**Kick-off: fixed-wing target and survey drone**

We sell unmanned aircraft from our catalogue to training ranges, forestry services and survey firms. They want an aircraft that serves as a target one day and carries a camera the next, and stays up for most of a working day. Plan for 150 a year.

Flight
- Wingspan 3.25 m, the class our customers train and insure for.
- Payload 10 kg, 6 hours in the air, cruise at 100 km/h.
- Take-off mass no more than 40 kg.
- Manoeuvres to 4 g, and landings to 3 g, with everything on board.
- Handling must not change noticeably with the payload on or off, or as the flight goes on.

Payload
- Our pods hang under the belly on four M5 screws, 100 x 100 mm apart, which stand 15 to 18 mm out of the pod.
- Pods are up to 300 mm long and 120 mm deep. They must clear the ground by 50 mm with the aircraft parked.
- Each pod needs a 7.4 V supply, a trigger and a serial line.

Field use
- It takes off and lands on its own wheels, on tarmac or mown grass.
- It travels in a van, so no piece may be longer than 2.4 m. Two people rig it with hand tools.
- It stands outdoors between flights at 0 to 40 °C, in sun and the odd shower.

Safety
- Nobody may have to touch the propeller to start it.
- The operator must be able to stop the propeller by radio, and a person beside the aircraft by hand.
- The loss of any one battery must leave the aircraft under control.

Processes and suppliers are open. Propose what suits the volume.

## Design

**Six hours decides the power plant**

I start with energy. At 38 kg the aircraft weighs 373 N. With an assumed lift-to-drag ratio of 10, drag is 37 N, and at 100 km/h (27.8 m/s) that is 1.0 kW. A propeller at 65 per cent efficiency asks 1.6 kW of the shaft, or 9.6 kWh over six hours. Cells at 0.26 kWh/kg would weigh 37 kg, nearly as much as the whole aircraft may. Petrol at 0.6 kg/kWh comes to 5.8 kg, or 7.7 litres. So it is a petrol engine with a 10 litre tank.

I buy a 61 cm³ flat twin of 5 kW at 8,500 rpm. Its opposed pistons cancel most of the shake that a single would put into a light airframe. It drives a 23 x 10 inch propeller directly, whose pitch speed is 0.254 m x 8,500 / 60 = 36 m/s, comfortably over cruise. The wing has about 1.14 m², so with a lift coefficient of 1.3 the aircraft stalls near 20 m/s.

An electric starter in front of the crankcase, below the crank, keeps hands off the propeller. Its 18-tooth pinion turns a 76-tooth gear on the hub: 2.9 N m x 76/18 = 12 N m at the crank before losses, against about 8 N m that I estimate for compression. An inertia drive throws the pinion into mesh only while it cranks, so nothing overruns in flight.

**Balance, and what hangs where**

Payload and fuel must both sit at the centre of gravity, about 540 mm behind the firewall. The payload bolts centre on 535 mm and the tank on 560 mm. Without a payload, 7.5 kg of fuel moves the balance most, by 7.5 x 20 / 27.5 = 5 mm, under 2 per cent of the chord.

The tank therefore lies in the middle of the fuselage, under the wing tubes, with the payload plate below its floor. The payload screws run into nuts with closed ends, so no screw can reach the tank. The price is that the tank is built in: it is wider than the opening under the hatch, and replacing it means cutting the fuselage open. Its stopper and filter are within reach under the front hatch.

**Wings that come off**

A one-piece wing breaks the 2.4 m limit, so each panel slides onto two carbon tubes that pass through the fuselage. At 4 g half the lift is 746 N, or 459 N/m over 1.625 m. The moment at the root is 459 x 1.447² / 2 = 480 N m, and at the side frame, 76 mm further in, it reaches 480 + 664 x 0.076 = 530 N m. A 30 mm tube with a 2 mm wall would see 459 MPa there, which leaves little in hand. The 40 mm tube, ground to 39.85 and bored 36, sees 530,000 / 2,075 = 255 MPa, and it still fits a wing about 55 mm thick. A 20 mm tube 120 mm behind it holds the panel's angle.

The tubes run in phenolic sleeves. In the panel, two spruce saddles bond the main sleeve to the spar's web. Beyond the sleeve, 16 x 3 mm carbon caps carry the bending: 276 N m over 44 mm is 6.3 kN, or 131 MPa.

Two draw latches with safety catches stop each panel from sliding off. Each tailplane half slides on a 14 mm tube and a 6 mm pin, and one M3 screw holds it. Keyed plugs at the roots part the leads.

**Skins at 150 a year**

Each aircraft needs 20 moulded skins, so 3,000 a year. Glass and carbon laminate would be lighter and stiffer, but each skin would occupy a mould and a laminator for hours. I form them from ABS sheet in hollow tools, with 1.7 mm walls on fuselage and wing and 1 mm on the control surfaces. The process asks for draft, rounded inside corners and halves without undercuts. The fuselage is therefore split down its middle, and each panel is an upper and a lower skin. Each side of the fuselage is a front and a rear shell, the rear one with half the fin.

ABS is soft, so the loads go elsewhere. Laser-cut birch plywood, slotted together with 0.1 mm of play each side, makes the skeleton. Two side frames run from behind the nose bay to the wing's trailing edge and collect the wing tubes, floors and undercarriage. In the wing, stringers cut the skin's free span to about 70 mm, and a tube backs the leading edge's seam. Glass-epoxy strips lap the fuselage's seams.

**Standing on the ground**

A nose leg would share the firewall with the engine. With a tail wheel the heavy legs bolt through two aluminium angles to the side frames, and the tail of the parked aircraft carries only about 373 N x 310 / 1,478 = 78 N, which a bent 5 mm spring wire takes. Two springs from the rudder steer it.

The main gear is one bow of 8 mm 7075-T6 plate. Landing at 3 g puts 559 N on each wheel, 183 mm outside the edge of the gear plate: 102 N m on the weakest section, through two bolt holes, where 32.8 x 8 mm is left, is 292 MPa, against a yield near 500. The bow's height comes from the propeller, which clears the ground by 75 mm with the tail up, and from the pod.

**Controls and supply**

Six identical servos move ailerons, elevators, rudder and throttle. The worst case is full aileron at 36 m/s: 790 Pa x 0.067 m² x 0.078 m x 0.3 = 1.2 N m. The servo stalls at 3.2 N m and holds 1.1 N m without end, so full aileron at top speed is for seconds only. The horns' levers are close to the servo arm's 28 mm. Wing and tail servos lie on round doors in the lower skins, which come off with four screws.

Two 14 Ah packs feed the servos, each through its own fuse, switch and ideal diode, so that either carries all six servos alone. Each also has its own 5 V converter for the autopilot. A third pack of 11.1 V runs starter and ignition. A two-pole switch under the belly stops both, and a radio-commanded cut-off stops the ignition.

Past the tank, the leads and the filler and vent hoses run outside the side frames, through 22 mm holes in the cross frames. The fuel goes from a weighted pick-up through a filter and a header tank to the carburettor.

**Order of building**

The gear angles go on the side frames first, then floors, tank and cross frames. The shells close round this skeleton, and the sleeves are bonded with the joiners in them, to line them up. Each panel's skeleton is built first, then closed with its upper and lower skins once its leads are in. The undercarriage and the equipment, through the two hatches, go into the fuselage next, then engine, starter and propeller.

**Check against the brief**

- Span 3.25 m: met.
- Take-off mass: met on estimate. 20 kg dry, 7.5 kg of fuel and 10 kg of payload make 37.5 kg, or 37.9 with larger flight packs; to be weighed.
- 10 kg payload on its M5 pattern: met at nominal sizes. A 15 mm screw engages 4.8 mm of thread, but an 18 mm one stops only 0.2 mm short of the closed end, so the payload plate must not be thinner than its 9 mm. Plywood varies more than that, and a bottomed screw leaves the pod loose: the nuts need 1 mm more thread at their closed end.
- Six hours at 100 km/h: to be tested. The fuel sum leaves about 2 litres, but it rests on an assumed drag.
- Pod supply, trigger and serial line: met, with a limit. The packs hold 207 Wh; servos and avionics take about 169 Wh in six hours, which leaves the pod some 6 W on average and no reserve. The packs must grow to 21 Ah each, 311 Wh in all, so that the controls keep a third in hand; that costs about 0.4 kg and room in the battery bay.
- 4 g and 3 g: tubes, caps and bow pass by calculation; the bonded plywood joints and the tail strut are to be proved by a load test.
- Steady handling: met on estimate, to be confirmed on scales and in flight.
- Pod clearance: met, 65 mm at the rear lower corner.
- Longest piece: met, the fuselage at 2.16 m.
- Rigging with hand tools: met, with latches and two M3 screws.
- Tarmac and grass: to be tested. The 102 mm wheels have no brakes. A tether at the tail, released from behind, must hold the aircraft while the engine starts.
- Starting and stopping: met by layout; cranking force to be tested. The hand switch lies only some 350 mm behind the propeller, so it has to be reached from behind. It must move behind the wing, 1 m from the propeller, and cranking be tested with the longer leads.
- Loss of one battery: met, but not late in a flight with a pod. On one full flight pack, servos and avionics run about 3.7 hours; if the other fails three hours into a flight, about 2.2 hours are left to come home, or 1.8 if a pod has drawn its 6 W. After six hours with a pod nothing is left; 21 Ah packs leave 1.8 hours. Losing the third pack stops the engine but leaves the controls.
- Sun and showers: to be tested. The battery and tank bays have drains, but the avionics bay has none, nor has the nose bay, where rain enters by the throttle rod's slot. Each must get one at its rear end. ABS softens in heat and petrol attacks it where paint is chipped, above all round the filler. The soft skins also make flutter the first thing to clear in flight.

The model that follows has none of these changes yet. Hand switch, tether, payload nuts, flight packs and drains hold up its release.

design.py (build123d, millimetres) builds the pieces and their assembly, and ends with product, the parts list, where each made piece names the folder of its shop programs. Its other words: bodies: what moves as one, the first standing still; joins: how the copies of a body hold; joints: a tree, each at 0 in the pose drawn; stops: copies that meet at the end of a range; loops: pins that close a linkage; rolls: how it runs on the floor; springs: their two ends; cables: drawn only; order: each copy with the way it comes from, and how far; show: about six seconds of the product at work; along: threaded on before the wire is fixed; yearly: how many are made in a year; spec: the ratings, loads, sizes and flows of such a product; drives: what moves each axis; tools: tool points with their payload; balances: it walks, flies, swims or balances. Part 1 of 5:

FILE: design.py
"""Fixed-wing target and survey drone: 3.25 m span, petrol twin, tail-wheel undercarriage.

The aircraft's own frame has x aft from the firewall, y to the right wing and z up from the thrust line; STAND sets it on its wheels."""

import math
from bisect import bisect
from functools import cache

from build123d import *


BOND = 0.15  # glue line to a skin
RIM = 0.09  # from a skin's rim to its parting plane
PLAY = 0.1  # each side of a tab in its slot
TRIM = 4  # a skin is formed this far past its rim
DRAFT = 2
THIN_PLY, PLY, THICK_PLY, HEAVY_PLY = 3, 4, 6, 9

# Fuselage: x, keel, bilge half width, chine half width, chine height, deck half width, crown, radii of bilge, chine and deck edge
HULL = (
    (0, -54, 64, 74, 46, 36, 66, 18, 24, 40),
    (60, -72, 92, 109, 49, 55, 82, 20, 12, 44),
    (140, -84, 112, 141, 54, 76, 96, 21, 7, 45),
    (260, -94, 124, 159, 62, 93, 112, 22, 6, 45),
    (420, -101, 131, 165, 68, 104, 127, 22, 6, 45),
    (600, -104, 135, 166, 65, 108, 133, 22, 6, 45),
    (800, -98, 131, 161, 57, 104, 124, 22, 6, 42),
    (1050, -80, 104, 124, 47, 79, 109, 20, 6, 36),
    (1300, -64, 71, 82, 37, 48, 92, 17, 6, 28),
    (1440, -55, 49, 57, 31, 29, 87, 14, 6, 18),
    (1510, -51, 38, 44, 28, 18, 98, 12, 6, 11),
    (1560, -48, 30, 35, 27, 12, 120, 11, 6, 7),
    (1620, -43, 23, 28, 25, 8, 142, 9, 6, 5),
    (1700, -36, 16, 20, 24, 7, 150, 7, 6, 4),
    (1820, -27, 8, 11, 22, 7, 150, 5, 6, 4),
)
HULL_WALL = 1.7
BELLY_SLOPE, DECK_SLOPE = 1.5, 2
SEAM_X = 826  # each side is two shells, so that they go on the router
STRIP_THICK, STRIP_WIDTH, SEAM_STRAP, SEAM_STRAP_TOP = 0.5, 20, 50, 106  # glass-epoxy laps inside the centre seams, and round the ring seam
DRAINS, DRAIN_D = ((328, 16), (817, 16), (817, 108)), 5  # at the low end of the battery bay, the tank bay and the hose ways

# Wing, in its own frame: x from the root's leading edge, y outward, z from the chord
HALF_SPAN, WING_ROOT = 1625, (406, 178, 70)
WING_LENGTH = HALF_SPAN - WING_ROOT[1]
WING_CHORDS = (412, 276)
INCIDENCE, DIHEDRAL = 2, 0.5
SPAR_AT = 0.4  # this line of the chord is unswept
WING_CORNER, WING_TIP_RAKE = (100, 70), 6  # behind the corner the tip runs inward
WING_TIP_ROUND = (70, 14)  # at the leading edge and at the aileron
WING_WALL = 1.7
WING_TOP = ((0, 0), (0.01, 0.021), (0.05, 0.049), (0.1, 0.067), (0.2, 0.087), (0.3, 0.094), (0.4, 0.093), (0.5, 0.086), (0.6, 0.074), (0.7, 0.058), (1, 0.003))
WING_BOTTOM = ((0, 0), (0.01, 0.017), (0.05, 0.034), (0.1, 0.042), (0.2, 0.046), (0.3, 0.045), (0.4, 0.04), (1, 0.003))
AILERON_FROM, AILERON_CHORDS = 588, (82, 74)
ROOT_GAP = 0.8

# Tailplane, in the same manner
TAIL_ROOT, TAIL_LENGTH = (1558, 36, 25), 460
TAIL_CHORDS, ELEVATOR_AT = (210, 168), 0.62
TAIL_CORNER, TAIL_TIP_ROUND = (30, 26), (22, 10)
TAIL_WALL = 1.5
TAIL_SECTION = ((0, 0), (0.01, 0.018), (0.05, 0.04), (0.1, 0.053), (0.2, 0.065), (0.3, 0.068), (0.4, 0.065), (0.5, 0.058), (0.6, 0.048), (1, 0.005))
ELEVATOR_FROM, ELEVATOR_FLARE = 2, 9

# Fin and rudder
FIN_TOP, FIN_FOOT = 344, 24
FIN_EDGE, FIN_SWEEP = (1586, 140), 48  # a point of the leading edge
FIN_CORNER, FIN_TIP_ROUND = (44, 38), 9
FIN_HALVES = ((24, 17), (100, 17), (213, 13), (344, 9))  # height, half thickness
RUDDER_FOOT, RUDDER_RAKE = (1762, -31), 15.7
RUDDER_HEEL, RUDDER_TIP = (1875, 46), (1941, 343)
RUDDER_WEDGE, RUDDER_NOSE = 6, 20

# Control surfaces
SURFACE_WALL, LID = 1, 1
HINGE_DEPTH, HINGE_GAP, NOSE_BEVEL = 4.5, 3.6, 20  # ailerons and elevators hinge close under the upper skin
END_GAP = 1.5
AILERON_TRAVEL, ELEVATOR_TRAVEL, RUDDER_TRAVEL, STEERING_TRAVEL, THROTTLE_TRAVEL = 20, 25, 30, 33, 37.5

# Hatches: (x, half width, height of the rim that they lie on) at each end
FRONT_HATCH = ((228, 82, 96), (772, 97, 112))
REAR_HATCH = ((SEAM_X + 1, 87, 110), (1076, 64, 97))
HATCH_WALL, HATCH_GAP, HATCH_CORNER = 1.6, 0.6, 6

# Undercarriage
GEAR_X, GEAR_SEAT = 280, -84
BOW_THICK, BOW_WIDTHS = 8, (46, 28)
BOW_FLAT, BOW_RADIUS, BOW_ANGLE, BOW_LEG, BOW_KNEE, BOW_FOOT = 110, 150, 82, 45, 84, 57
AXLE_END = BOW_WIDTHS[1] / 2  # from the axle to the end of the bow
WHEEL_D, WHEEL_WIDTH, HUB_D = 102, 28, 48
TAIL_WHEEL, TAIL_WHEEL_D, TAIL_WHEEL_WIDTH = (1738, 0, -73), 44, 14

# Engine and propeller
PROP_X, PROP_HUB, PROP_ANGLE = -186, (46, 22), 39
PROP_PITCH = 254
PROP_BLADE = ((16, 30, 17), (45, 36, 15), (80, 45, 11), (125, 50, 8), (175, 46, 6), (225, 36, 4.5), (265, 24, 3), (285, 14, 2), (292, 6, 1.2))  # radius, chord, thickness

FLANGE_NUTS = {3: (4.6, 8, 0.8, 4.2), 5: (8, 15, 1.2, 6.8)}  # knurled, pressed into plywood: height, flange, its thickness, barrel
ENGINE_BACK, STANDOFF_D, ENGINE_FOOT = -20, 14, 5
ENGINE_BOLTS = [(y, z) for y in (30, -30) for z in (35, -35)]
CYLINDER_X, CYLINDER_SIDE, CYLINDER_HEAD = -72, 56, 105
CASE_D, CASE_FRONT, CASE_NOSE = 66, -100, -143
CRANK_D, PROP_PILOT, PROP_BOLT_CIRCLE = 40, 10, 29  # four M5 round the pilot
EXHAUST = (CYLINDER_X, 66, 30)
EXHAUST_BOLTS = (-16, 16)
CARBURETTOR, THROTTLE_LEVER = (-62, 0, 62), 16
STARTER_MODULE, STARTER_TEETH, PINION_TEETH, STARTER_ANGLE = 1, 76, 18, 235
STARTER_PLATE_X, STARTER_PLATE = -152, 4
STARTER_POSTS = ((-4, -66), (-38, -4), (32, -22))
POST_SPIGOT, MOTOR_SEAT, SPIGOT_PLAY, SPIGOT_CHAMFER = (6, 2.5), 24, 0.03, 0.3  # spigots in reamed seats hold the gears' centre distance
MOTOR_SCREW_PITCH = 31
GEAR_FACE, GEAR_WIDTH = -158, 6  # the gear is clamped between the engine's hub and the propeller's spacer
PINION_WIDTH, PINION_THROW = 8, 9.5  # an inertia drive throws the pinion into mesh, and the running engine throws it out

# Skeleton: x of each frame's front face
NOSE_FRAME, TANK_FRAMES, SEAM_FRAME, HATCH_FRAME, CONE_FRAMES = 196, (335, 590), SEAM_X - PLY, 1078.25, (1290, 1490)
NOSE_SIDE_Y, SIDE_Y, HALF_LAP_Z = 48, 102, 60
NOSE_FLOOR, PACK_FLOOR, TANK_FLOOR, AVIONICS_FLOOR = -44, -40, -85, -25  # top faces
TAB, FIREWALL_LAP = 24, (-28, 34)  # the nose sides pass the firewall below and above these heights
NOSE_TABS, SIDE_TABS, AVIONICS_TABS = (-20, 22), (-40, 35), (-50, 50)
NOSE_FLOOR_TABS, PACK_TABS, TANK_FLOOR_TABS = (70, 170), (230, 306), (380, 520, 640, 760)
TANK_STOP, TANK_STOP_TABS, TANK_STOP_TOP = 779, (-55, 15), 40
GEAR_PLATE, GEAR_BOLT_Y = 88, 84
GEAR_BOLTS = [(x, side * GEAR_BOLT_Y) for x in (-13, 13) for side in (-1, 1)]
GEAR_ANGLE, ANGLE_BOLTS, ANGLE_BOLT_HEIGHT = (104, 30, 3), (-40, 0, 40), 17  # length, leg, wall; the bow is bolted through the plate to these, and they to the side frames
PAYLOAD_X, PAYLOAD_PLATE = 535, (130, 180)  # the payload hangs under the centre of gravity, on four M5 on 100 x 100 that stand 15 to 18 out of it
PAYLOAD_BUSH = (FLANGE_NUTS[5][1], 8)  # it bears on the plywood as widely as the nut's flange does on the other face
PAYLOAD_BOLTS = [(PAYLOAD_X + x, y) for x in (-50, 50) for y in (-50, 50)]
WAY_Y, WAY_D, WAY_HEIGHTS = 122, 22, (24, -14)  # holes for leads and hoses outside the side frames
RIM_LAP = 12
JOINER_EAR = 88  # over the main sleeve the side frames rise through the rim to the deck
FIN_RIB_Z, TAIL_SHELVES = 180, (-13, 8.5)  # the shelves' top faces: they edge the pushrod's slot, and close the cone under and over it

# Wing and tailplane structure
WING_RIBS = ((0, HEAVY_PLY), (171, PLY), (341, HEAVY_PLY), (572, THIN_PLY), (760, THIN_PLY), (1040, THIN_PLY), (1295, THIN_PLY))  # inner face, thickness
TAIL_RIBS = ((0, PLY), (106, PLY), (290, THIN_PLY), (378, THIN_PLY))
SPAR_CAP, SPAR_THICK = (16, 3), THICK_PLY
JOINERS = {"Main": (135, 12.5, 40, 350), "Rear": (255, 9.3, 20, 175), "Tail": (45, 0, 14, 110)}  # x and z at the root, diameter, reach into the panel
SLEEVE_WALL, JOINER_PLAY, SEAT_PLAY = 1, 0.15, 0.3  # the joiners are ground under the sleeves' bore
SADDLE, ROOT_LAP = (38, 161), 12  # height and length of the coves that bond the main sleeve to the spar; beside them the spar's half-lap is so much shallower
STRINGERS = {"Front": (98, 9, 1295), "Middle": (236, 9, 884), "Rear": (305, 9, 572), "Outer": (215, 976, 1295)}  # x, from, to: the skins span 70 mm
NOSE_TUBE, NOSE_TUBES = (8, 6), {"Inner": (10, 742), "Outer": (758, 1301)}  # they back the leading edge's seam
ROOT_PAD, ROOT_PADS_X = (44, 18, 1), (85, 295)  # foam that the latches squeeze by a third
TAIL_PIN = (104, 6, 20)  # x, diameter, reach
WING_PLUG, TAIL_PLUG, PLUG_D = (208, 10), (76, 0), 12
FLAP_WEB, REAR_WEB, HINGE_WEB = 7, -6.6, THICK_PLY  # from the hinge axis to the nearer face of each; their thickness
AILERON_HINGES, ELEVATOR_HINGES, RUDDER_HINGES = (40, 290, 550, 800), (35, 235, 398), (84, 250, 362)
HINGE_SHANK, HINGE_LENGTH, HINGE_SEAT, HINGE_MOUTH = 4.8, 27, 5, 7
PITOT_Y, PITOT_OUT, PITOT_D, PITOT_DROOP = 750, 92, 6, 9
LATCH_X, LATCH_SCREWS, KEEPER_SCREWS, KEEPER_IN = (85, 290), (19, 29.5), (-6.5, 6.5), 6.7
PILOT, SCREW_HOLE = 1.6, 2.5  # for the 2.2 mm tapping screws
M3_CLEAR, M5_CLEAR, GEAR_BOLT_HOLE, CLINCH_HOLE, AXLE_HOLE = 3.4, 5.3, 6.6, 8.7, 8.2

# Servos and links
SERVO_CASE, SERVO_EARS, SERVO_OFFSET = (40.4, 20, 26.7, 10), (54.5, 2.5, 49.5, 10), 10.1  # standard size
GROMMET_TOP = 4  # each 4.4 mm hole of a servo's ears has a rubber grommet with a brass eyelet
ARM, ARM_FACE, BALL_STAND = 28, 17, 5.5
LINK_LENGTH, LINK_THREAD, BALL_TOP = 22, 12, 2.8
DOOR_D, DOOR_THICK, DOOR_HOLE, DOOR_SCREWS, DOOR_EARS = 84, 3, 64, 74, 4.5
DOOR_SINK = 1.5  # for the heads of its screws
WING_DOOR, TAIL_DOOR, TAIL_FLAT = (218, 930), (72, 170), 10.2
HORN_SHEET, HORN_X, HORN_FOOT, HORN_SCREWS, HORN_BALL = 2, 22, (18, 25), (10, 20.5), (-18, 17)
RUDDER_HORN_Y = 38
TAIL_POST_X, STRUT_WIRE, STRUT_BEND, TILLER = 1692, 5, 10, 25
STRUT_FLAT = (0.5, 3.2)  # depth and length: the tiller's screw bears on it, and its shoulder carries the tail
TAIL_BUSH = (7, -38, TAIL_SHELVES[0])  # outside diameter, flange face, top
STEERING_BAR, STEERING_BAR_AT, SPRING_EYE = (5, 28, 3), (11.5, 21.5), 2  # through the rudder's foot: diameter, middle to eye, eye to end
STEERING_SPRING, SPRING_STRETCH = (1.2, 9, 42), 16  # wire, outside, coils: 0.9 N/mm, so that a blow turns the wheel and puts under 1 N m on the rudder
PUSHROD_SLOT = (1644, 1762, -3, 17)  # from, to, height, width

# Tank and equipment
TANK, TANK_X, TANK_ROUND, TANK_WALL = (430, 190, 136), 560, 20, 3  # 10 litres; built in, with its stopper under the front hatch
TANK_NECK, TANK_MOUTH = (392, 42, 12), 30  # at the end that is highest on the ground
HOSE_WAY = (72, 14)  # beside the neck, through the side frames: height, diameter
TANK_STRAPS, STRAP, TANK_PAD = (450, 686), (20, 1.2), (140, 80)
VENT_AT, VENT_WAY = (794, 40), -17  # the height at which its hose comes back through the side frame
FLIGHT_PACK, FLIGHT_PACKS_AT = (74, 38, 68), (295, 36)
START_PACK, START_PACK_AT = (70, 56, 56), (299, -58)
FUSE_BLOCK, FUSES_AT, FUSE_PITCH, FUSE_SCREWS = (40, 52, 20), (232, 33), 12, ((14, -31), (14, 31))  # four blade fuses, ISO 8820-3
HEADER, HEADER_AT = (84, 42, 42), (149, 18)
FILTER_AT, FILTER_D, FILTER_LENGTH, TIE_WIDTH = (438, 81), 10, 36, 4.8  # x and z: on the left side frame, behind the bulkhead
FEED_WAY = (-84, 76, 8)  # through the bulkhead: y, z, diameter
BOARD, BOARD_AT, BOARD_THICK, BOARD_SPACER, BOARD_HOLES = (110, 74), (944, -13), 1.6, 10, (102, 66)
BOARD_CORNER, BOARD_HOLE = 3, 3.2
SWITCH_CUTOUT, SWITCH_PLACES = (28.5, 22), ((34, 17), (34, -17))
PAYLOAD_SOCKET_AT, BUSH_HOLE, LEAD_HOLE = (870, 30), 12.2, 14  # in the left belly; it and the stop switch have M12 bushes
FILLER_AT, FILLER_D = (772, -123), 18
BUTTONS_X, HATCH_SCREWS = (214, 810), (752, 52)
POST_D, INSERT = 14, (4, 4)


# ---------------------------------------------------------------- curves and frames


def sin(angle):
    return math.sin(math.radians(angle))


def cos(angle):
    return math.cos(math.radians(angle))


def tan(angle):
    return math.tan(math.radians(angle))


def between(a, b, share):
    return a + (b - a) * share


@cache
def bending(rows):
    """Second derivatives of a batten laid through the rows."""
    step = [b[0] - a[0] for a, b in zip(rows, rows[1:])]
    columns = []
    for k in range(1, len(rows[0])):
        slope = [(b[k] - a[k]) / h for a, b, h in zip(rows, rows[1:], step)]
        lead, load = [0], [0]
        for i in range(1, len(step)):
            pivot = 2 * (step[i - 1] + step[i]) - step[i - 1] * lead[-1]
            lead.append(step[i] / pivot)
            load.append((6 * (slope[i] - slope[i - 1]) - step[i - 1] * load[-1]) / pivot)
        bend = [0]
        for a, b in zip(lead[::-1], load[::-1]):
            bend.append(b - a * bend[-1])
        columns.append(bend[::-1])
    return columns


def faired(rows, x):
    """The columns of a table of offsets at x, on fair curves through its rows."""
    i = min(max(bisect(rows, (x,)) - 1, 0), len(rows) - 2)
    step = rows[i + 1][0] - rows[i][0]
    b = (x - rows[i][0]) / step
    a = 1 - b
    return [a * rows[i][k + 1] + b * rows[i + 1][k + 1] + ((a**3 - a) * m[i] + (b**3 - b) * m[i + 1]) * step**2 / 6 for k, m in enumerate(bending(rows))]


def frame(at, z=(0, 0, 1), x=None):
    """A place with its z along z, and its x as near to x as may be."""
    z = Vector(z).normalized()
    x = Vector(x) if x else Vector(1, 0, 0) if abs(z.X) < 0.9 else Vector(0, 1, 0)
    return Plane(Vector(at), x - z * x.dot(z), z).location


def spot(place, *point):
    return (place * Pos(*(point or (0, 0, 0)))).position


def way(place, *direction):
    return spot(place, *direction) - place.position


def flip(vector):
    x, y, z = vector
    return Vector(x, -y, z)


def left(place, even="y"):
    """The left-hand twin of a place, for a piece that is even along one of its own axes, or mirrored along it."""
    return frame(flip(place.position), flip(way(place, 0, 0, -1 if even == "z" else 1)), flip(way(place, -1 if even == "x" else 1, 0, 0)))


def pair(place):
    return [place, left(place)]


def block(x0, x1, y0, y1, z0, z1):
    return Solid.make_box(x1 - x0, y1 - y0, z1 - z0, Plane((x0, y0, z0)))


def bounded(sides, wall=0):
    """The solid inside flat sides, each a point and its outward direction, all moved in by wall."""
    solid = block(-2500, 2500, -2500, 2500, -2500, 2500)
    for point, outward in sides:
        outward = Vector(outward).normalized()
        solid = solid.split(Plane(Vector(point) - outward * wall, z_dir=outward), Keep.BOTTOM)
    return solid


def bore(place, d, depth, lead=3):
    """What a drill takes away when it comes down the z of a place."""
    return Solid.make_cylinder(d / 2, depth + lead, Plane(place * Pos(0, 0, -depth)))


# ---------------------------------------------------------------- wing, tailplane and fin surfaces


@cache
def by_root(section):
    return tuple((math.sqrt(x), z) for x, z in section[:-1]) + tuple((math.sqrt(x), ordinate(section, x)) for x in (between(section[-2][0], 1, k / 3) for k in (1, 2, 3)))


def ordinate(section, x):
    """An aerofoil's height at x, both as shares of the chord; it is straight behind its last row but one."""
    (x0, z0), (x1, z1) = section[-2:]
    return between(z0, z1, (x - x0) / (x1 - x0)) if x >= x0 else faired(by_root(section), math.sqrt(max(x, 0)))[0]


def quarter(share):
    """A quarter ellipse that rises from 0 to 1."""
    return math.sqrt(1 - (1 - min(max(share, 0), 1)) ** 2)


class Surface:
    """One side of a flying surface, as a height over its parting plane."""

    closing, rake = 1.15, 0  # the room inside ends so many walls short of the tip

    def nose(self, y):
        return self.edge(y) + self.corner[0] * (1 - quarter((self.length - y) / self.corner[1]))

    def height(self, x, y):
        if y > self.length or not self.nose(y) - 1e-6 <= x <= self.tail(y) + 1e-6:
            return -50
        outline = self.length - self.corner[1] * (1 - quarter((x - self.edge(y)) / self.corner[0]))
        return self.plain(x, y) * quarter((outline - y) / self.rounding(x - self.edge(y)))

    def room(self, x, y, wall):
        """The height of the inner face of a skin."""
        rings = [(0, 0), *((lean, turn) for lean in (6, 14, 25, 38, 52, 66, 79, 90) for turn in range(0, 360, 30))]
        return min(self.height(x + wall * sin(lean) * cos(turn), y + wall * sin(lean) * sin(turn)) - wall * cos(lean) for lean, turn in rings)

    def line(self, y, wall=0, least=0.5):
        """Points (x, height) along the chord at y, on the skin or inside it."""
        ends = [self.nose(y), self.tail(y)]
        if wall:
            middle = max((between(*ends, share) for share in (0.2, 0.4, 0.6, 0.8)), key=lambda x: self.room(x, y, wall))
            for k in (0, 1):
                out, within = ends[k], middle
                for _ in range(16):
                    x = (out + within) / 2
                    out, within = (out, x) if self.room(x, y, wall) > least else (x, within)
                ends[k] = within
        return [(x, self.room(x, y, wall) if wall else self.height(x, y)) for x in (between(*ends, (k / 24) ** 2) for k in range(25))]

    def raked(self, x, y, z):
        """Where a point goes when the tip is raked."""
        start = self.tip_stations(0)[0]
        return Vector(x, y - tan(self.rake) * (x - self.edge(self.length) - self.corner[0]) * max(y - start, 0) / (self.length - start), z)

    def outline(self, y, wall):
        points = [self.raked(x, y, z) for x, z in self.line(y, wall)]
        deep, flare = (TRIM + 2, 0) if wall else (TRIM, 0.3)
        skirt = [points[-1], self.raked(points[-1].X + flare, y, -deep), self.raked(points[0].X - flare, y, -deep), points[0]]
        return Wire([Edge.make_spline(points, parameters=list(range(25))), *(Edge.make_line(a, b) for a, b in zip(skirt, skirt[1:]))])

    def tip_stations(self, wall):
        start = self.length - self.corner[1] - self.rounding(0)
        return [between(start, self.length - wall * self.closing, sin(angle)) for angle in range(0, 89, 4 if not wall else 8)]

    def body(self, wall=0):
        """The half body, or the room in it, with a skirt past the parting plane."""
        tip = [self.outline(y, wall) for y in self.tip_stations(wall)]
        main = [self.outline(y, wall) for y in self.stations(wall)]
        if wall:
            return Solid.make_loft(main + tip, ruled=True)
        return Solid.make_loft(main + tip[:1], ruled=self.ruled).fuse(Solid.make_loft(tip))


class Panel(Surface):
    ruled = True

    def __init__(self, section, chords, length, unswept, corner, tip_round, rake=0):
        self.section, self.chords, self.length, self.unswept, self.corner, self.tip_round, self.rake = section, chords, length, unswept, corner, tip_round, rake

    def chord(self, y):
        return between(*self.chords, y / self.length)

    def edge(self, y):
        return (self.chords[0] - self.chord(y)) * self.unswept

    def tail(self, y):
        return self.edge(y) + self.chord(y)

    def plain(self, x, y):
        return self.chord(y) * ordinate(self.section, (x - self.edge(y)) / self.chord(y))

    def rounding(self, x):
        return between(*self.tip_round, min(x / (0.7 * self.chords[1]), 1))

    def stations(self, wall):
        return [-10 - wall, *range(50, round(self.tip_stations(0)[0]) - 40, 155)]


class Fin(Surface):
    """The fin's side; its y is the height over the thrust line."""

    length, corner, closing, ruled = FIN_TOP, FIN_CORNER, 1.25, False

    def edge(self, y):
        return FIN_EDGE[0] + (y - FIN_EDGE[1]) * tan(FIN_SWEEP)

    def hinge(self, y):
        return RUDDER_FOOT[0] + (y - RUDDER_FOOT[1]) * tan(RUDDER_RAKE)

    def tail(self, y):
        return self.hinge(y) + 12

    def plain(self, x, y):
        share = (x - self.edge(y)) / (self.hinge(y) - self.edge(y))
        thickest, at_hinge = faired(FIN_HALVES, y)[0], rudder_half(self.hinge(y), y)
        return thickest * quarter(2 * share) if share < 0.5 else between(thickest, at_hinge, (2 * share - 1) ** 2)

    def rounding(self, x):
        return FIN_TIP_ROUND

    def stations(self, wall):
        return [between(FIN_FOOT + wall, self.tip_stations(0)[0], k / 8) for k in range(8)]


def rudder_half(x, z):
    """Half the rudder's thickness: a wedge from its trailing edge."""
    (x0, z0), (x1, z1) = RUDDER_HEEL, RUDDER_TIP
    return 1 + tan(RUDDER_WEDGE) * ((x0 - x) * (z1 - z0) + (z - z0) * (x1 - x0)) / math.hypot(x1 - x0, z1 - z0)


UPPER, LOWER = 1, -1
WING = {side: Panel(section, WING_CHORDS, WING_LENGTH, SPAR_AT, WING_CORNER, WING_TIP_ROUND, WING_TIP_RAKE) for side, section in ((UPPER, WING_TOP), (LOWER, WING_BOTTOM))}
TAIL = {side: Panel(TAIL_SECTION, TAIL_CHORDS, TAIL_LENGTH, ELEVATOR_AT, TAIL_CORNER, TAIL_TIP_ROUND) for side in (UPPER, LOWER)}
FIN = Fin()
WING_PLACE = Pos(*WING_ROOT) * Rot(DIHEDRAL, 0, 0) * Rot(0, INCIDENCE, 0)
TAIL_PLACE = Pos(*TAIL_ROOT)
RUDDER_PLACE = frame((RUDDER_FOOT[0], 0, RUDDER_FOOT[1]), (0, -1, 0), (cos(RUDDER_RAKE), 0, -sin(RUDDER_RAKE)))  # y up the hinge, z to the left


def on_skin(panel, side, x, y):
    """A place on a panel's upper or lower skin, z outward."""
    height = panel[side].height
    return frame((x, y, side * height(x, y)), (height(x - 0.5, y) - height(x + 0.5, y), height(x, y - 0.5) - height(x, y + 0.5), side))


class Flap:
    """An aileron or elevator. Its frame lies on the hinge axis, y along it and z square to the flat upper face."""

    def __init__(self, panel, wall, start, chords, hinges, flare=0):
        top = panel[UPPER]
        ends = [Vector(x, y, top.plain(x, y)) for x, y in ((top.tail(y) - chord, y) for y, chord in zip((start, top.length), chords))]
        trailing = [Vector(top.tail(y), y, top.plain(top.tail(y), y)) for y in (start, top.length)]
        along = (ends[1] - ends[0]).normalized()
        up = (trailing[0] - ends[0]).cross(along).normalized()
        self.panel, self.wall, self.start, self.hinges, self.length = panel, wall, start, hinges, (ends[1] - ends[0]).length
        self.place = frame(ends[0] - up * HINGE_DEPTH, up, along.cross(up))
        self.level = frame(self.place.position, Vector(0, 0, 1) - along * along.Z, along.cross(Vector(0, 0, 1)))  # the same, square to the chord
        own = self.place.inverse()
        self.trailing = [spot(own, *point) for point in trailing]
        floor = own * on_skin(panel, LOWER, top.tail(start) - 20, start)
        self.floor = (floor.position, way(floor, 0, 0, 1))
        run = self.trailing[1] - self.trailing[0]
        self.sides = [
            self.floor,
            ((0, 0, 0), (-cos(NOSE_BEVEL), 0, -sin(NOSE_BEVEL))),
            (self.trailing[0], Vector(run.Y, -run.X, 0).normalized() + Vector(0, 0, -0.1)),
            ((0, END_GAP, HINGE_DEPTH), (flare / chords[0], -1, -0.05)),
            (spot(own, *top.raked(*ends[1])) - Vector(0, 1, 0), way(own, tan(top.rake), 1, 0) + Vector(0, 0, -0.35)),
        ]

    def depth(self, x, y):
        """z of the lower face."""
        point, outward = self.floor
        return point.Z - (outward.X * (x - point.X) + outward.Y * (y - point.Y)) / outward.Z

    def notch(self, side, wall=0):
        """What the flap takes out of its panel's upper or lower skin."""
        x, y = (Vector(*tuple(way(self.level, *axis))[:2]).normalized() for axis in ((1, 0, 0), (0, 1, 0)))
        corner, lean = Vector(*tuple(self.level.position)[:2]) - x * (HINGE_GAP - 0.4), Vector(0, 0, side * tan(DRAFT))
        sides = [(corner, -x - lean)]
        return bounded(sides + [(corner, -y - lean)] * (self.start > ELEVATOR_FROM), -wall)


AILERON = Flap(WING, WING_WALL, AILERON_FROM, AILERON_CHORDS, AILERON_HINGES)
ELEVATOR = Flap(TAIL, TAIL_WALL, ELEVATOR_FROM, [TAIL[UPPER].chord(y) * (1 - ELEVATOR_AT) for y in (ELEVATOR_FROM, TAIL_LENGTH)], ELEVATOR_HINGES, ELEVATOR_FLARE)


# ---------------------------------------------------------------- fuselage surface


def hull_corners(x):
    keel, bilge, chine, chine_z, deck, crown = faired(HULL, x)[:6]
    return [Vector(0, keel), Vector(bilge, keel + bilge * tan(BELLY_SLOPE)), Vector(chine, chine_z), Vector(deck, crown - deck * tan(DECK_SLOPE)), Vector(0, crown)]


def hull_facets(x):
    """Belly, side, shoulder and deck at x: a point (y, z), the outward direction, and how fast the facet moves out along x."""
    here, ahead, behind = (hull_corners(x + step) for step in (0, -0.5, 0.5))
    facets = []
    for k in range(4):
        run = (here[k + 1] - here[k]).normalized()
        outward = Vector(run.Y, -run.X)
        facets.append((here[k], outward, outward.dot(behind[k] + behind[k + 1] - ahead[k] - ahead[k + 1]) / 2))
    return facets


def hull_outline(x, wall=0, whole=False, thick=0):
    """The section at x, wall inside the skin: its right half with a skirt past the middle, or the whole of it, for a frame so thick."""
    facets = hull_facets(x)
    walls = [wall * math.hypot(1, rate) + abs(rate) * thick / 2 for _, _, rate in facets]
    lines = [(n.X, n.Y, n.dot(point) - inset) for (point, n, _), inset in zip(facets, walls)]
    middle = (1, 0, 0 if whole else -TRIM - wall)
    corners = [Vector(x, (c * e - b * f) / (a * e - b * d), (a * f - c * d) / (a * e - b * d)) for (a, b, c), (d, e, f) in zip([middle] + lines, lines + [middle])]
    edges, start = [], corners[0]
    for k, radius in enumerate(faired(HULL, x)[6:], 1):
        back, on = (corners[k - 1] - corners[k]).normalized(), (corners[k + 1] - corners[k]).normalized()
        radius, half = radius - (walls[k - 1] + walls[k]) / 2, back.get_angle(on) / 2
        a, b = (corners[k] + run * (radius / tan(half)) for run in (back, on))
        edges += [Edge.make_line(start, a), Edge.make_three_point_arc(a, corners[k] + (back + on).normalized() * (radius / sin(half) - radius), b)]
        start = b
    edges.append(Edge.make_line(start, corners[4]))
    return Wire(edges + ([edge.mirror(Plane.XZ) for edge in edges[::-1]] if whole else [Edge.make_line(corners[4], corners[0])]))


@cache
def hull(x0, x1, wall=0, whole=False):
    count = max(round((x1 - x0) / 28), 3)
    return Solid.make_loft([hull_outline(between(x0, x1, k / count), wall, whole) for k in range(count + 1)])


BELLY, SIDE, SHOULDER, DECK = range(4)


def on_hull(facet, x, y):
    """A place on a facet of the fuselage, z outward."""

    def height(x):
        point, n, _ = hull_facets(x)[facet]
        return point.Y - n.X * (abs(y) - point.X) / n.Y

    n = hull_facets(x)[facet][1]
    return frame((x, y, height(x)), (-n.Y * (height(x + 0.5) - height(x - 0.5)), math.copysign(n.X, y) * (y != 0), n.Y))


def root_outline(panel, place, y, grow, end=1):
    """A panel's root section at y, grown all round, from its nose to end (a share of the chord)."""
    chord, sides = panel[UPPER].chords[0], []
    thick = [sum(panel[side].plain(end * chord - back, 0) for side in (UPPER, LOWER)) + 2 * grow for back in (0, 1)]
    least = min(max(-2 * grow - 1.4, 1.2), 1.8)  # a hollow closes up short of a thin edge
    last = end * chord + min(grow, 0, (thick[0] - least) / (thick[1] - thick[0]))
    for side in (UPPER, LOWER):
        points = []
        for k in range(21):
            x = last * (k / 20) ** 2
            slope = (panel[side].plain(x + 0.01, 0) - panel[side].plain(max(x - 0.01, 0), 0)) / 0.02
            out = Vector(-slope, 1).normalized() if k else Vector(-1, 0)
            point = spot(place, x + grow * out.X + max(grow, 0) * (k / 20) ** 8, 0, side * (panel[side].plain(x, 0) + grow * out.Y))
            points.append(Vector(point.X, y, point.Z))
        sides.append(points)
    return Wire([*(Edge.make_spline(points, parameters=list(range(21))) for points in sides), Edge.make_line(sides[0][-1], sides[1][-1])])


def fairing(depth):
    """How much the wing stub has grown so far in from the root."""
    return depth / 40 + (depth / 20) ** 2


def tail_fairing(depth):
    return depth / 14 + (depth / 20) ** 2


STUB_END, STUB_RAKE = ELEVATOR_AT - 0.025, 0.004  # shares of the chord: at the face, and more for each mm inward
LUG_X, LUG_HEIGHT = 70, 9
LUG_BOSS, LUG_SLOPE, LUG_FLARE = 7, 42, 22  # the boss behind the lug: radius, slope of its flanks, flare toward the fin
LUG_FOOT = TAIL_PLACE * Pos(LUG_X, 0, TAIL[UPPER].height(LUG_X, 0) + BOND)
LUG_SEAT = spot(LUG_FOOT, 0, 0, LUG_HEIGHT)
WING_FACE, TAIL_FACE = WING_ROOT[1] - ROOT_GAP, TAIL_ROOT[1] - 2 * BOND
CORNER, CREASE = 0.7, 0.6  # a formed sheet fills its inside corners, and thins over a crease
# What is bonded across the mouth of a stub is cut back from its creases
STRAP_NOTCH, RIM_NOTCH, TAIL_FRAME_NOTCH = (48, 68, 18), (430, 620, 123), (7, 55, 21)  # from, to, and the depth or half width left


def stub(panel, place, face, growth, length, wall, end=1, ease=0):
    """The stub that a panel meets, flaring toward the fuselage, or the room in it."""
    count = length // 8
    depths = [wall, *(between(wall + CORNER, length, (k / count) ** 1.3) for k in range(count + 1))] if wall else [0, length / 2, length]
    grown = [growth(depth) - (wall - ease) * math.hypot(1, growth(depth + 0.5) - growth(depth - 0.5)) - CORNER * (0 < depth == wall) for depth in depths]
    return Solid.make_loft([root_outline(panel, place, face - depth, grow, min(end + (depth - wall / 2) * STUB_RAKE, 1)) for depth, grow in zip(depths, grown)], ruled=bool(wall))


def wing_stub(wall=0, ease=0):
    return stub(WING, WING_PLACE, WING_FACE, fairing, 80, wall, ease=ease)


def tail_stub(wall=0, ease=0):
    return stub(TAIL, TAIL_PLACE, TAIL_FACE, tail_fairing, 28, wall, STUB_END, ease)


def boss_outline(y, radius):
    """The hump on the tailplane stub that the lug is screwed to."""
    centre, foot = Vector(LUG_SEAT.X, y, LUG_SEAT.Z), LUG_HEIGHT + 6
    flanks = [centre + Vector(side * sin(LUG_SLOPE), 0, cos(LUG_SLOPE)) * radius for side in (1, -1)]
    feet = [centre + Vector(side * (radius + foot * cos(LUG_SLOPE)) / sin(LUG_SLOPE), 0, -foot) for side in (1, -1)]
    return Wire([Edge.make_three_point_arc(flanks[0], centre + Vector(0, 0, radius), flanks[1]), *(Edge.make_line(a, b) for a, b in ((flanks[1], feet[1]), (feet[1], feet[0]), (feet[0], flanks[0])))])


def lug_boss(wall=0):
    depths = (wall, wall + CORNER, 26) if wall else (0, 26)
    return Solid.make_loft([boss_outline(TAIL_FACE - depth, LUG_BOSS + depth * tan(LUG_FLARE) - wall / cos(LUG_FLARE) - CORNER * (0 < depth == wall)) for depth in depths], ruled=True)


def with_stub(x0, x1, stub_of, wall):
    """A length of the fuselage with a stub on it, or the room in both."""
    body = hull(x0, x1, wall).fuse(stub_of(wall))
    return body.fuse(hull(x0, x1, wall - CREASE).intersect(stub_of(wall, CREASE)).solid()) if wall else body


@cache
def front_body(wall=0):
    """The right front half of the fuselage with its wing stub, or the room in it."""
    return with_stub(-6 - wall, SEAM_X + 20 + wall, wing_stub, wall)


@cache
def tail_body(wall=0):
    """The right tail cone with the fin and the tailplane stub, or the room in it."""
    fin = (Plane.XZ * FIN.body(wall)).mirror(Plane.XZ)
    if wall:  # the corner behind the fin post
        low, high = (Vector(p.X, FIN.room(p.X, p.Z, wall), p.Z) for p in (spot(RUDDER_PLACE, -HINGE_GAP - wall - CORNER - 0.4, y, 0) for y in (90, 360)))
        fin = fin.intersect(bounded([(low, way(RUDDER_PLACE, -1, 0, -0.8).cross(high - low))])).solid()
    cone = with_stub(SEAM_X - 10 - wall, HULL[-1][0], tail_stub, wall).fuse(fin, lug_boss(wall))
    post = (spot(RUDDER_PLACE, -HINGE_GAP, 0, 0), way(RUDDER_PLACE, 1, 0, -tan(DRAFT)))
    return cone.intersect(bounded([post, ((0, -TRIM + 1 - wall, 0), (0, -1, 0))]) if not wall else bounded([post], wall + 0.1)).solid()


@cache
def panel_body(flap, side, wall=0):
    """The upper or lower half of a wing or tailplane less its flap, or the room in it."""
    half = flap.panel[side].body(wall)
    half = (half if side == UPPER else half.mirror(Plane.XY)).cut(flap.notch(side, wall))
    if flap is ELEVATOR and side == LOWER:  # a flat for the servo door
        radius = DOOR_D / 2 + 2 + wall / 4
        half = half.cut(Solid.make_cone(radius, radius + 24, 12, Plane((*TAIL_DOOR, wall - TAIL_FLAT), z_dir=(0, 0, -1))))
    return half


def in_rudder(point):
    return spot(RUDDER_PLACE.inverse(), point[0], 0, point[1])


def rudder_sides():
    """The flat sides of the rudder's left half."""
    heel, tip, foot = in_rudder(RUDDER_HEEL), in_rudder(RUDDER_TIP), Vector(0, 0)
    aft, under = (Vector((b - a).Y, -(b - a).X).normalized() for a, b in ((heel, tip), (foot, heel)))
    up, z = way(RUDDER_PLACE.inverse(), 0, 0, 1), Vector(0, 0, 1)
    return [(heel + z, aft * tan(RUDDER_WEDGE) + z), (foot, (-cos(RUDDER_NOSE), 0, sin(RUDDER_NOSE))), (heel, aft + z * 0.1), (foot, under + z * 0.2), (tip, up + z * 0.2), (tip + z * 3, up + z)]


def rim_place(hatch):
    """The plane that a hatch lies on, from its front edge."""
    (x0, _, z0), (x1, _, z1) = hatch
    return frame((x0, 0, z0), (z0 - z1, 0, x1 - x0))


@cache
def hatch_body(hatch, wall=0):
    """A hatch with its skirt, or the room in it, in the frame of its rim."""
    (x0, w0, z0), (x1, w1, z1) = hatch
    length, lean = math.hypot(x1 - x0, z1 - z0), tan(DRAFT)
    sides = [((0, 0, 0), (-1, 0, lean)), ((length, 0, 0), (1, 0, lean)), *(((0, side * w0, 0), ((w0 - w1) / length, side, lean)) for side in (1, -1)), ((0, 0, -TRIM - 2 * wall), (0, 0, -1))]
    skirt = bounded(sides + [((0, 0, 80), (0, 0, 1))], wall)
    skirt = skirt.fillet(HATCH_CORNER - wall, [edge for edge in skirt.edges() if abs(edge.tangent_at(0).Z) > 0.9])
    return (rim_place(hatch).inverse() * hull(x0 - 20, x1 + 20, wall, True)).intersect(skirt).solid()


# ---------------------------------------------------------------- undercarriage lines, and how the aircraft stands

BOW_KNEE_AT = Vector(BOW_FLAT + BOW_RADIUS * sin(BOW_ANGLE), GEAR_SEAT - BOW_THICK / 2 - BOW_RADIUS * (1 - cos(BOW_ANGLE))) + Vector(cos(BOW_ANGLE), -sin(BOW_ANGLE)) * BOW_LEG
BOW_END = BOW_KNEE_AT + Vector(BOW_KNEE * (1 - sin(BOW_ANGLE)), -BOW_KNEE * cos(BOW_ANGLE) - BOW_FOOT)
AXLE = frame((GEAR_X, BOW_END.X + BOW_THICK / 2, BOW_END.Y + AXLE_END), (0, 1, 0))  # on the bow's outer face
WHEELBASE = Vector(TAIL_WHEEL) - Vector(GEAR_X, 0, AXLE.position.Z)
SIT = math.degrees(math.atan2(WHEELBASE.Z, WHEELBASE.X) + math.asin((WHEEL_D - TAIL_WHEEL_D) / 2 / WHEELBASE.length))
STAND = Pos(0, 0, WHEEL_D / 2) * Rot(0, SIT, 0) * Pos(-GEAR_X, 0, -AXLE.position.Z)


def blade():
    sections = []
    for radius, chord, thick in PROP_BLADE:
        twist = math.degrees(math.atan(PROP_PITCH / (2 * math.pi * max(radius, 75)))) * min(radius / 60, 1)
        around = [(chord / 2 * cos(a), thick / 2 * sin(a) * (1 + 0.3 * cos(a))) for a in range(0, 360, 30)]
        place = Pos(radius, 0, 0) * Rot(twist, 0, 0)
        sections.append(Wire([Edge.make_spline([spot(place, 0, y, z) for y, z in around], periodic=True, parameters=list(range(13)))]))
    return Solid.make_loft(sections)


PROP_PLACE = frame((PROP_X, 0, 0), (-1, 0, 0), (0, cos(PROP_ANGLE), sin(PROP_ANGLE)))


# ---------------------------------------------------------------- places that several pieces share

SKIN = HULL_WALL + BOND  # from the outside of the fuselage to what is bonded into it
ACROSS, ALONG, UP = Plane.YZ.location, Plane.XZ.location, Vector(0, 0, 1)
AFT, RIGHT = Vector(1, 0, 0), Vector(0, 1, 0)
MID_SPAR = WING_CHORDS[0] * SPAR_AT
PANEL_PLACE = {"Main": WING_PLACE, "Rear": WING_PLACE, "Tail": TAIL_PLACE}
JOINER_AT = {name: spot(PANEL_PLACE[name], x, 0, z) for name, (x, z, _, _) in JOINERS.items()}
WING_PLUG_AT, TAIL_PLUG_AT = spot(WING_PLACE, WING_PLUG[0], 0, WING_PLUG[1]), spot(TAIL_PLACE, TAIL_PLUG[0], 0, TAIL_PLUG[1])
TAIL_PIN_AT = spot(TAIL_PLACE, TAIL_PIN[0], 0, 0)
FRONT_RIM, REAR_RIM = rim_place(FRONT_HATCH), rim_place(REAR_HATCH)
BUTTON_SEATS = [on_hull(DECK, x, 0) for x in BUTTONS_X]
HATCH_SEAT = on_hull(DECK, *HATCH_SCREWS)
HATCH_PIVOT = Vector(HATCH_FRAME - 1.05, 0, faired(HULL, HATCH_FRAME)[5] + 2)
FILLER_SEAT, VENT_SEAT, IGNITION_SEAT = on_hull(SHOULDER, *FILLER_AT), on_hull(BELLY, *VENT_AT), on_hull(BELLY, 160, 76)  # vent and switch
PAYLOAD_SOCKET_SEAT, DRAIN_SEATS = on_hull(BELLY, *PAYLOAD_SOCKET_AT), [on_hull(BELLY, *at) for at in DRAINS]
LATCH_SEATS = [frame(seat.position, way(seat, 0, 0, 1), RIGHT) * Pos(-20, 0, 0) for seat in (on_skin(WING, UPPER, x, 20) for x in LATCH_X)]  # x outward from the root
KEEPER = Pos(-KEEPER_IN, 0, fairing(KEEPER_IN - ROOT_GAP) + BOND) * Rot(0, 3.3, 0)  # in a latch's frame
KEEPER_HOLES = [WING_PLACE * seat * KEEPER * Pos(0, y, 0) for seat in LATCH_SEATS for y in KEEPER_SCREWS]
PITOT_SEAT = frame((WING[UPPER].edge(PITOT_Y), PITOT_Y, 0), (-cos(PITOT_DROOP), 0, -sin(PITOT_DROOP)), UP)
LUG_SCREW_Y = PLY + PLAY + 9
STARTER_AT = Vector(0, cos(STARTER_ANGLE), sin(STARTER_ANGLE)) * (STARTER_MODULE * (STARTER_TEETH + PINION_TEETH) / 2)
MOTOR_SCREWS = [(STARTER_AT.Y + reach * sin(STARTER_ANGLE), STARTER_AT.Z - reach * cos(STARTER_ANGLE)) for reach in (MOTOR_SCREW_PITCH / 2, -MOTOR_SCREW_PITCH / 2)]
PLUG_SEAT = frame((CYLINDER_X + 14, CYLINDER_HEAD - 14, -4), (0.9, 0.3, -0.3), (0, 0, -1))
TANK_PLACE = Pos(TANK_X, 0, TANK_FLOOR + TANK[2] / 2)
PAYLOAD_SEAT = TANK_FLOOR - PLY - HEAVY_PLY
TANK_TOP = TANK_FLOOR + TANK[2]
GEAR_PLATE_TOP = GEAR_SEAT + HEAVY_PLY


def spanwise(point, y):
    return frame((point.X, y, point.Z), RIGHT)


def sleeve_d(name):
    return JOINERS[name][2] + 2 * SLEEVE_WALL


def door_place(flap):
    """A servo door's frame in its panel: z into the panel, y along the hinge."""
    seat = on_skin(WING, LOWER, *WING_DOOR) if flap is AILERON else frame((*TAIL_DOOR, -TAIL_FLAT), -UP)
    inward = -way(seat, 0, 0, 1)
    return frame(seat.position - inward * 0.05, inward, way(flap.place, 0, 1, 0).cross(inward))


DOOR_SERVO = frame((-SERVO_OFFSET, DOOR_EARS, SERVO_CASE[1] / 2 + 0.05), RIGHT, -AFT)
DOOR_SCREW_SPOTS = [(DOOR_SCREWS / 2 * cos(a), DOOR_SCREWS / 2 * sin(a)) for a in (45, 135, 225, 315)]
SERVO_HOLES = [(x * SERVO_EARS[2] / 2 - SERVO_OFFSET, y * SERVO_EARS[3] / 2) for x in (-1, 1) for y in (-1, 1)]
THROTTLE_SERVO = frame((252, -45, PACK_FLOOR), UP, -RIGHT)  # on the battery tray, under the front hatch
THROTTLE_BALL = Vector(CARBURETTOR[0], 23.5, CARBURETTOR[2] - THROTTLE_LEVER)
THROTTLE_LEAD_AT, RUDDER_LEAD_AT = (230, -76), (1016, -16)  # holes in the trays
THROTTLE_WAY, THROTTLE_SLOT = (14.8, 33.5), (19, 16)  # the rod is fed through with its link on, and rises as the lever swings
FUEL_WAY, STARTER_WAY, SENSOR_WAY, PLUG_WAY = (-14, 44), (-34, -16), (26, -8), (0, -31)  # through the firewall
GROMMET, SPLIT_GROMMET = (12, 8), (28, 11)  # hole and bore; the plug caps pass the large hole
FIREWALL_HOLES = [(*PLUG_WAY, SPLIT_GROMMET[0]), *((*at, GROMMET[0]) for at in (FUEL_WAY, STARTER_WAY, SENSOR_WAY))]


def horn_place(flap):
    """A horn's frame on the underside of its flap, in line with the servo arm."""
    y = spot(flap.place.inverse() * door_place(flap) * DOOR_SERVO, 0, ARM, ARM_FACE + BALL_STAND).Y - BALL_STAND - HORN_SHEET
    return frame((HORN_X, y, flap.depth(HORN_X, y)), flap.floor[1])


def rudder_face(x, y):
    point, outward = rudder_sides()[0]
    return point.Z - (outward.X * (x - point.X) + outward.Y * (y - point.Y)) / outward.Z


RUDDER_HORN = frame((HORN_X, RUDDER_HORN_Y, rudder_face(HORN_X, RUDDER_HORN_Y)), rudder_sides()[0][1])
HORN_BALL_SEAT = frame((HORN_BALL[0], -HORN_SHEET - BALL_STAND, HORN_BALL[1]), -RIGHT)  # in the horn's frame
RUDDER_SERVO = frame((1026, 18, AVIONICS_FLOOR), UP, -AFT)
TAIL_POST = Pos(TAIL_POST_X, 0, 0)
TILLER_TOP, COLLAR = TAIL_BUSH[1] - 1.1, (10, 6)
TILLER_PLACE, COLLAR_PLACE = (TAIL_POST * Pos(0, 0, z) * Rot(0, 0, 90) for z in (TILLER_TOP - COLLAR[1], TAIL_BUSH[2] + 0.1))  # their screws are on the right
TAIL_FRAME = JOINER_AT["Tail"].X + sleeve_d("Tail") / 2 + PLAY
STRUT_PATH = [Vector(TAIL_POST_X, 0, TAIL_BUSH[2] + COLLAR[1] + 1), Vector(TAIL_POST_X, 0, -55), Vector(TAIL_WHEEL[0], 32, TAIL_WHEEL[2]), Vector(TAIL_WHEEL[0], -14, TAIL_WHEEL[2])]


# Holes in the skins: a place with z outward, diameter, depth


def drain_holes():
    return [(seat, DRAIN_D, 4) for seat in DRAIN_SEATS]


def front_holes(on_left):
    holes = [(spanwise(JOINER_AT[name], WING_FACE), sleeve_d(name) + 0.5, 5) for name in ("Main", "Rear")]
    holes += [(spanwise(WING_PLUG_AT, WING_FACE), PLUG_D + 0.5, 5)] + [(place, SCREW_HOLE, 4) for place in KEEPER_HOLES] + [(seat, 4.5, 4) for seat in BUTTON_SEATS]
    holes += drain_holes()
    holes += [(frame(on_hull(BELLY, x, y).position, -UP), PAYLOAD_BUSH[0] + 0.5, 3) for x, y in PAYLOAD_BOLTS if y > 0]
    return holes + ([(left(FILLER_SEAT), FILLER_D + 0.5, 4)] if on_left else [(VENT_SEAT, 6.2, 4), (IGNITION_SEAT, BUSH_HOLE, 4)])


def tail_holes(on_left):
    holes = [(spanwise(at, TAIL_FACE), d, 4) for at, d in ((JOINER_AT["Tail"], sleeve_d("Tail") + 0.5), (TAIL_PLUG_AT, PLUG_D + 0.5), (TAIL_PIN_AT, TAIL_PIN[1] + 0.5), (LUG_SEAT, M3_CLEAR))]
    holes += [(RUDDER_PLACE * frame((-HINGE_GAP, y, 0), AFT), HINGE_SEAT, 4) for y in RUDDER_HINGES]
    key_way = spanwise(spot(COLLAR_PLACE, 0, 0, COLLAR[1] / 2), faired(HULL, TAIL_POST_X)[2])  # the tail strut's collar is undone through it
    return holes + [(frame((TAIL_POST_X, 0, TAIL_BUSH[1]), -UP), TAIL_BUSH[0] + 0.5, 6), (PAYLOAD_SOCKET_SEAT, BUSH_HOLE, 4) if on_left else (key_way, 5, 6)]


def skin_holes(flap, side, on_left):
    if side == UPPER:
        holes = [(flap.level * frame((-HINGE_GAP, y, 0), AFT), HINGE_SEAT, 3) for y in flap.hinges]
        holes += [(seat * Pos(x, 0, 0), SCREW_HOLE, 3) for seat in LATCH_SEATS for x in LATCH_SCREWS] if flap is AILERON else [(TAIL_PLACE.inverse() * LUG_FOOT * Pos(0, LUG_SCREW_Y, 0), M3_CLEAR, 3)]
    else:
        holes = [(door_place(flap) * frame((x, y, 0), -UP), d, 2.5) for x, y, d in [(0, 0, DOOR_HOLE), *((x, y, SCREW_HOLE) for x, y in DOOR_SCREW_SPOTS)]]
    return holes + [(PITOT_SEAT, PITOT_D + 0.2, 6)] * (on_left and flap is AILERON)


def flap_holes(flap):
    return [(frame((0, y, 0), -AFT), HINGE_MOUTH, 4) for y in flap.hinges] + [(horn_place(flap) * Pos(0, y, 0), SCREW_HOLE, 2) for y in HORN_SCREWS]


def rudder_holes(on_left):
    holes = [(frame((0, y, 0), -AFT), HINGE_MOUTH, 4) for y in RUDDER_HINGES] + [(Pos(*STEERING_BAR_AT, rudder_face(*STEERING_BAR_AT)), STEERING_BAR[0] + 0.2, 3)]
    return holes + [(RUDDER_HORN * Pos(0, y, 0), SCREW_HOLE, 2) for y in HORN_SCREWS] * on_left

def hatch_holes():
    return [(FRONT_RIM.inverse() * seat, 3.6, 3) for seat in pair(HATCH_SEAT)]


def hatch_opening(hatch):
    """Corners (x, y) of a hatch's opening in the deck, and their radius."""
    (x0, w0, _), (x1, w1, _) = hatch
    ends = (x0 - HATCH_GAP, x1 + HATCH_GAP) if hatch is FRONT_HATCH else (x0 - 14, HATCH_FRAME + 0.2)
    front, rear = ((x, between(w0, w1, (x - x0) / (x1 - x0)) + HATCH_GAP) for x in ends)
    return [(front[0], -front[1]), (rear[0], -rear[1]), rear, front], HATCH_CORNER


GEAR_NOTCH = BOW_WIDTHS[0] / 2 + 2


# ---------------------------------------------------------------- skins


def opening(hatch):
    corners, radius = hatch_opening(hatch)
    with BuildPart() as room:
        with BuildSketch(Plane.XY.offset(hatch[0][2] - 20)) as outline:
            Polygon(*corners, align=None)
            fillet(outline.vertices(), radius)
        extrude(amount=80)
    return room.part


@cache
def front_shell(on_left):
    with BuildPart() as shell:
        add(front_body())
        add(front_body(HULL_WALL), mode=Mode.SUBTRACT)
        add(block(0, SEAM_X - RIM, RIM, 300, -200, 200), mode=Mode.INTERSECT)
        add(opening(FRONT_HATCH), mode=Mode.SUBTRACT)
        add(block(GEAR_X - GEAR_NOTCH, GEAR_X + GEAR_NOTCH, -10, 200, -200, GEAR_SEAT + 0.5), mode=Mode.SUBTRACT)
        add([bore(*hole) for hole in front_holes(on_left)], mode=Mode.SUBTRACT)
        if on_left:
            mirror(about=Plane.XZ, mode=Mode.REPLACE)
    return shell.part


def make_right_front_shell():
    return front_shell(False)


def make_left_front_shell():
    return front_shell(True)


def tail_shell(on_left):
    with BuildPart() as shell:
        add(tail_body())
        add(tail_body(HULL_WALL), mode=Mode.SUBTRACT)
        add(block(SEAM_X + RIM, 2000, RIM, 300, -200, 400), mode=Mode.INTERSECT)
        add(opening(REAR_HATCH), mode=Mode.SUBTRACT)
        add([bore(*hole) for hole in tail_holes(on_left)], mode=Mode.SUBTRACT)
        if on_left:  # the rudder's pushrod comes out under the tailplane
            x0, x1, z, width = PUSHROD_SLOT
            with BuildSketch(Plane.XZ.offset(-8)):
                with Locations(((x0 + x1) / 2, z)):
                    SlotOverall(x1 - x0, width)
            extrude(amount=-40, mode=Mode.SUBTRACT)
            mirror(about=Plane.XZ, mode=Mode.REPLACE)
    return shell.part


def make_right_tail_shell():
    return tail_shell(False)


def make_left_tail_shell():
    return tail_shell(True)


def hatch_cover(hatch):
    with BuildPart() as cover:
        add(hatch_body(hatch))
        add(hatch_body(hatch, HATCH_WALL), mode=Mode.SUBTRACT)
        split(bisect_by=Plane.XY.offset(BOND))
        if hatch is FRONT_HATCH:
            add([bore(*hole) for hole in hatch_holes()], mode=Mode.SUBTRACT)
    return cover.part


def make_front_hatch():
    return hatch_cover(FRONT_HATCH)


def make_rear_hatch():
    return hatch_cover(REAR_HATCH)


def panel_skin(flap, side, on_left):
    with BuildPart() as skin:
        add(panel_body(flap, side))
        add(panel_body(flap, side, flap.wall), mode=Mode.SUBTRACT)
        add(block(-50, 500, 0, 1500, *sorted((side * RIM, side * 60))), mode=Mode.INTERSECT)
        add([bore(*hole) for hole in skin_holes(flap, side, on_left)], mode=Mode.SUBTRACT)
        if on_left:
            mirror(about=Plane.XZ, mode=Mode.REPLACE)
    return skin.part


def make_right_wing_top():
    return panel_skin(AILERON, UPPER, False)


def make_left_wing_top():
    return panel_skin(AILERON, UPPER, True)


def make_right_wing_bottom():
    return panel_skin(AILERON, LOWER, False)


def make_left_wing_bottom():
    return panel_skin(AILERON, LOWER, True)


def make_right_tailplane_top():
    return panel_skin(ELEVATOR, UPPER, False)


def make_left_tailplane_top():
    return panel_skin(ELEVATOR, UPPER, True)


def make_right_tailplane_bottom():
    return panel_skin(ELEVATOR, LOWER, False)


def make_left_tailplane_bottom():
    return panel_skin(ELEVATOR, LOWER, True)


FLAP_RIM = HINGE_DEPTH - LID - BOND


def flap_body(flap, wall=0):
    return bounded(flap.sides + [((0, 0, FLAP_RIM + TRIM + 2 * wall), UP)], wall)


def flap_shell(flap, on_left):
    with BuildPart() as shell:
        add(flap_body(flap))
        add(flap_body(flap, SURFACE_WALL), mode=Mode.SUBTRACT)
        split(bisect_by=Plane.XY.offset(FLAP_RIM), keep=Keep.BOTTOM)
        add([bore(*hole) for hole in flap_holes(flap)], mode=Mode.SUBTRACT)
        if on_left:
            mirror(about=Plane.XZ, mode=Mode.REPLACE)
    return shell.part


def make_right_aileron_shell():
    return flap_shell(AILERON, False)


def make_left_aileron_shell():
    return flap_shell(AILERON, True)


def make_right_elevator_shell():
    return flap_shell(ELEVATOR, False)


def make_left_elevator_shell():
    return flap_shell(ELEVATOR, True)


def flap_lid(flap):
    with BuildPart() as lid:
        with BuildSketch():
            add(slice_of(flap_body(flap), Pos(0, 0, HINGE_DEPTH - LID)))
        extrude(amount=LID / 2, both=True)
    return lid.part


def make_aileron_lid():
    return flap_lid(AILERON)


def make_elevator_lid():
    return flap_lid(ELEVATOR)


def rudder_body(wall=0):
    return bounded(rudder_sides() + [((0, 0, -TRIM - 2 * wall), -UP)], wall)


def rudder_shell(on_left):
    with BuildPart() as shell:
        add(rudder_body())
        add(rudder_body(SURFACE_WALL), mode=Mode.SUBTRACT)
        split(bisect_by=Plane.XY.offset(RIM))
        add([bore(*hole) for hole in rudder_holes(on_left)], mode=Mode.SUBTRACT)
        if not on_left:
            mirror(about=Plane.XY, mode=Mode.REPLACE)
    return shell.part


def make_left_rudder_shell():
    return rudder_shell(True)


def make_right_rudder_shell():
    return rudder_shell(False)


# ---------------------------------------------------------------- fuselage skeleton


def slice_of(solid, place):
    """Where the xy plane of a place cuts a solid, in that place's frame."""
    face = (place.inverse() * solid).intersect(Face.make_rect(5000, 5000)).face()
    return face if face.normal_at().Z > 0 else -face


def frame_face(x, thick, inset=SKIN):
    """The largest section that stays a glue line inside the skin over a frame's thickness."""
    at = x + (thick / 2 if x else 0)
    face = Face(Wire((ACROSS.inverse() * Pos(-at, 0, 0) * hull_outline(at, inset if x else HULL_WALL + 0.06, True, thick if x else 0)).edges()))
    return face if face.normal_at().Z > 0 else -face


def rim_height(hatch, x):
    """The underside of a hatch's rim plate."""
    (x0, _, z0), (x1, _, z1) = hatch
    return between(z0, z1, (x - x0) / (x1 - x0)) - THIN_PLY - PLAY


def both(*spots):
    return [(side * y, z) for y, z in spots for side in (1, -1)]


@cache
def make_firewall():
    with BuildPart() as firewall:
        with BuildSketch() as outline:
            add(frame_face(0, HEAVY_PLY))
            with Locations(*both((NOSE_SIDE_Y, FIREWALL_LAP[0] - 25 + PLAY), (NOSE_SIDE_Y, FIREWALL_LAP[1] + 25 - PLAY))):
                Rectangle(PLY + 2 * PLAY, 50, mode=Mode.SUBTRACT)
            with Locations(*ENGINE_BOLTS):
                Circle(FLANGE_NUTS[5][3] / 2, mode=Mode.SUBTRACT)
            with Locations(THROTTLE_WAY):
                SlotOverall(*THROTTLE_SLOT, rotation=90, mode=Mode.SUBTRACT)
            for y, z, d in FIREWALL_HOLES:
                with Locations((y, z)):
                    Circle(d / 2, mode=Mode.SUBTRACT)
        extrude(outline.sketch, amount=HEAVY_PLY / 2, both=True)
    return firewall.part
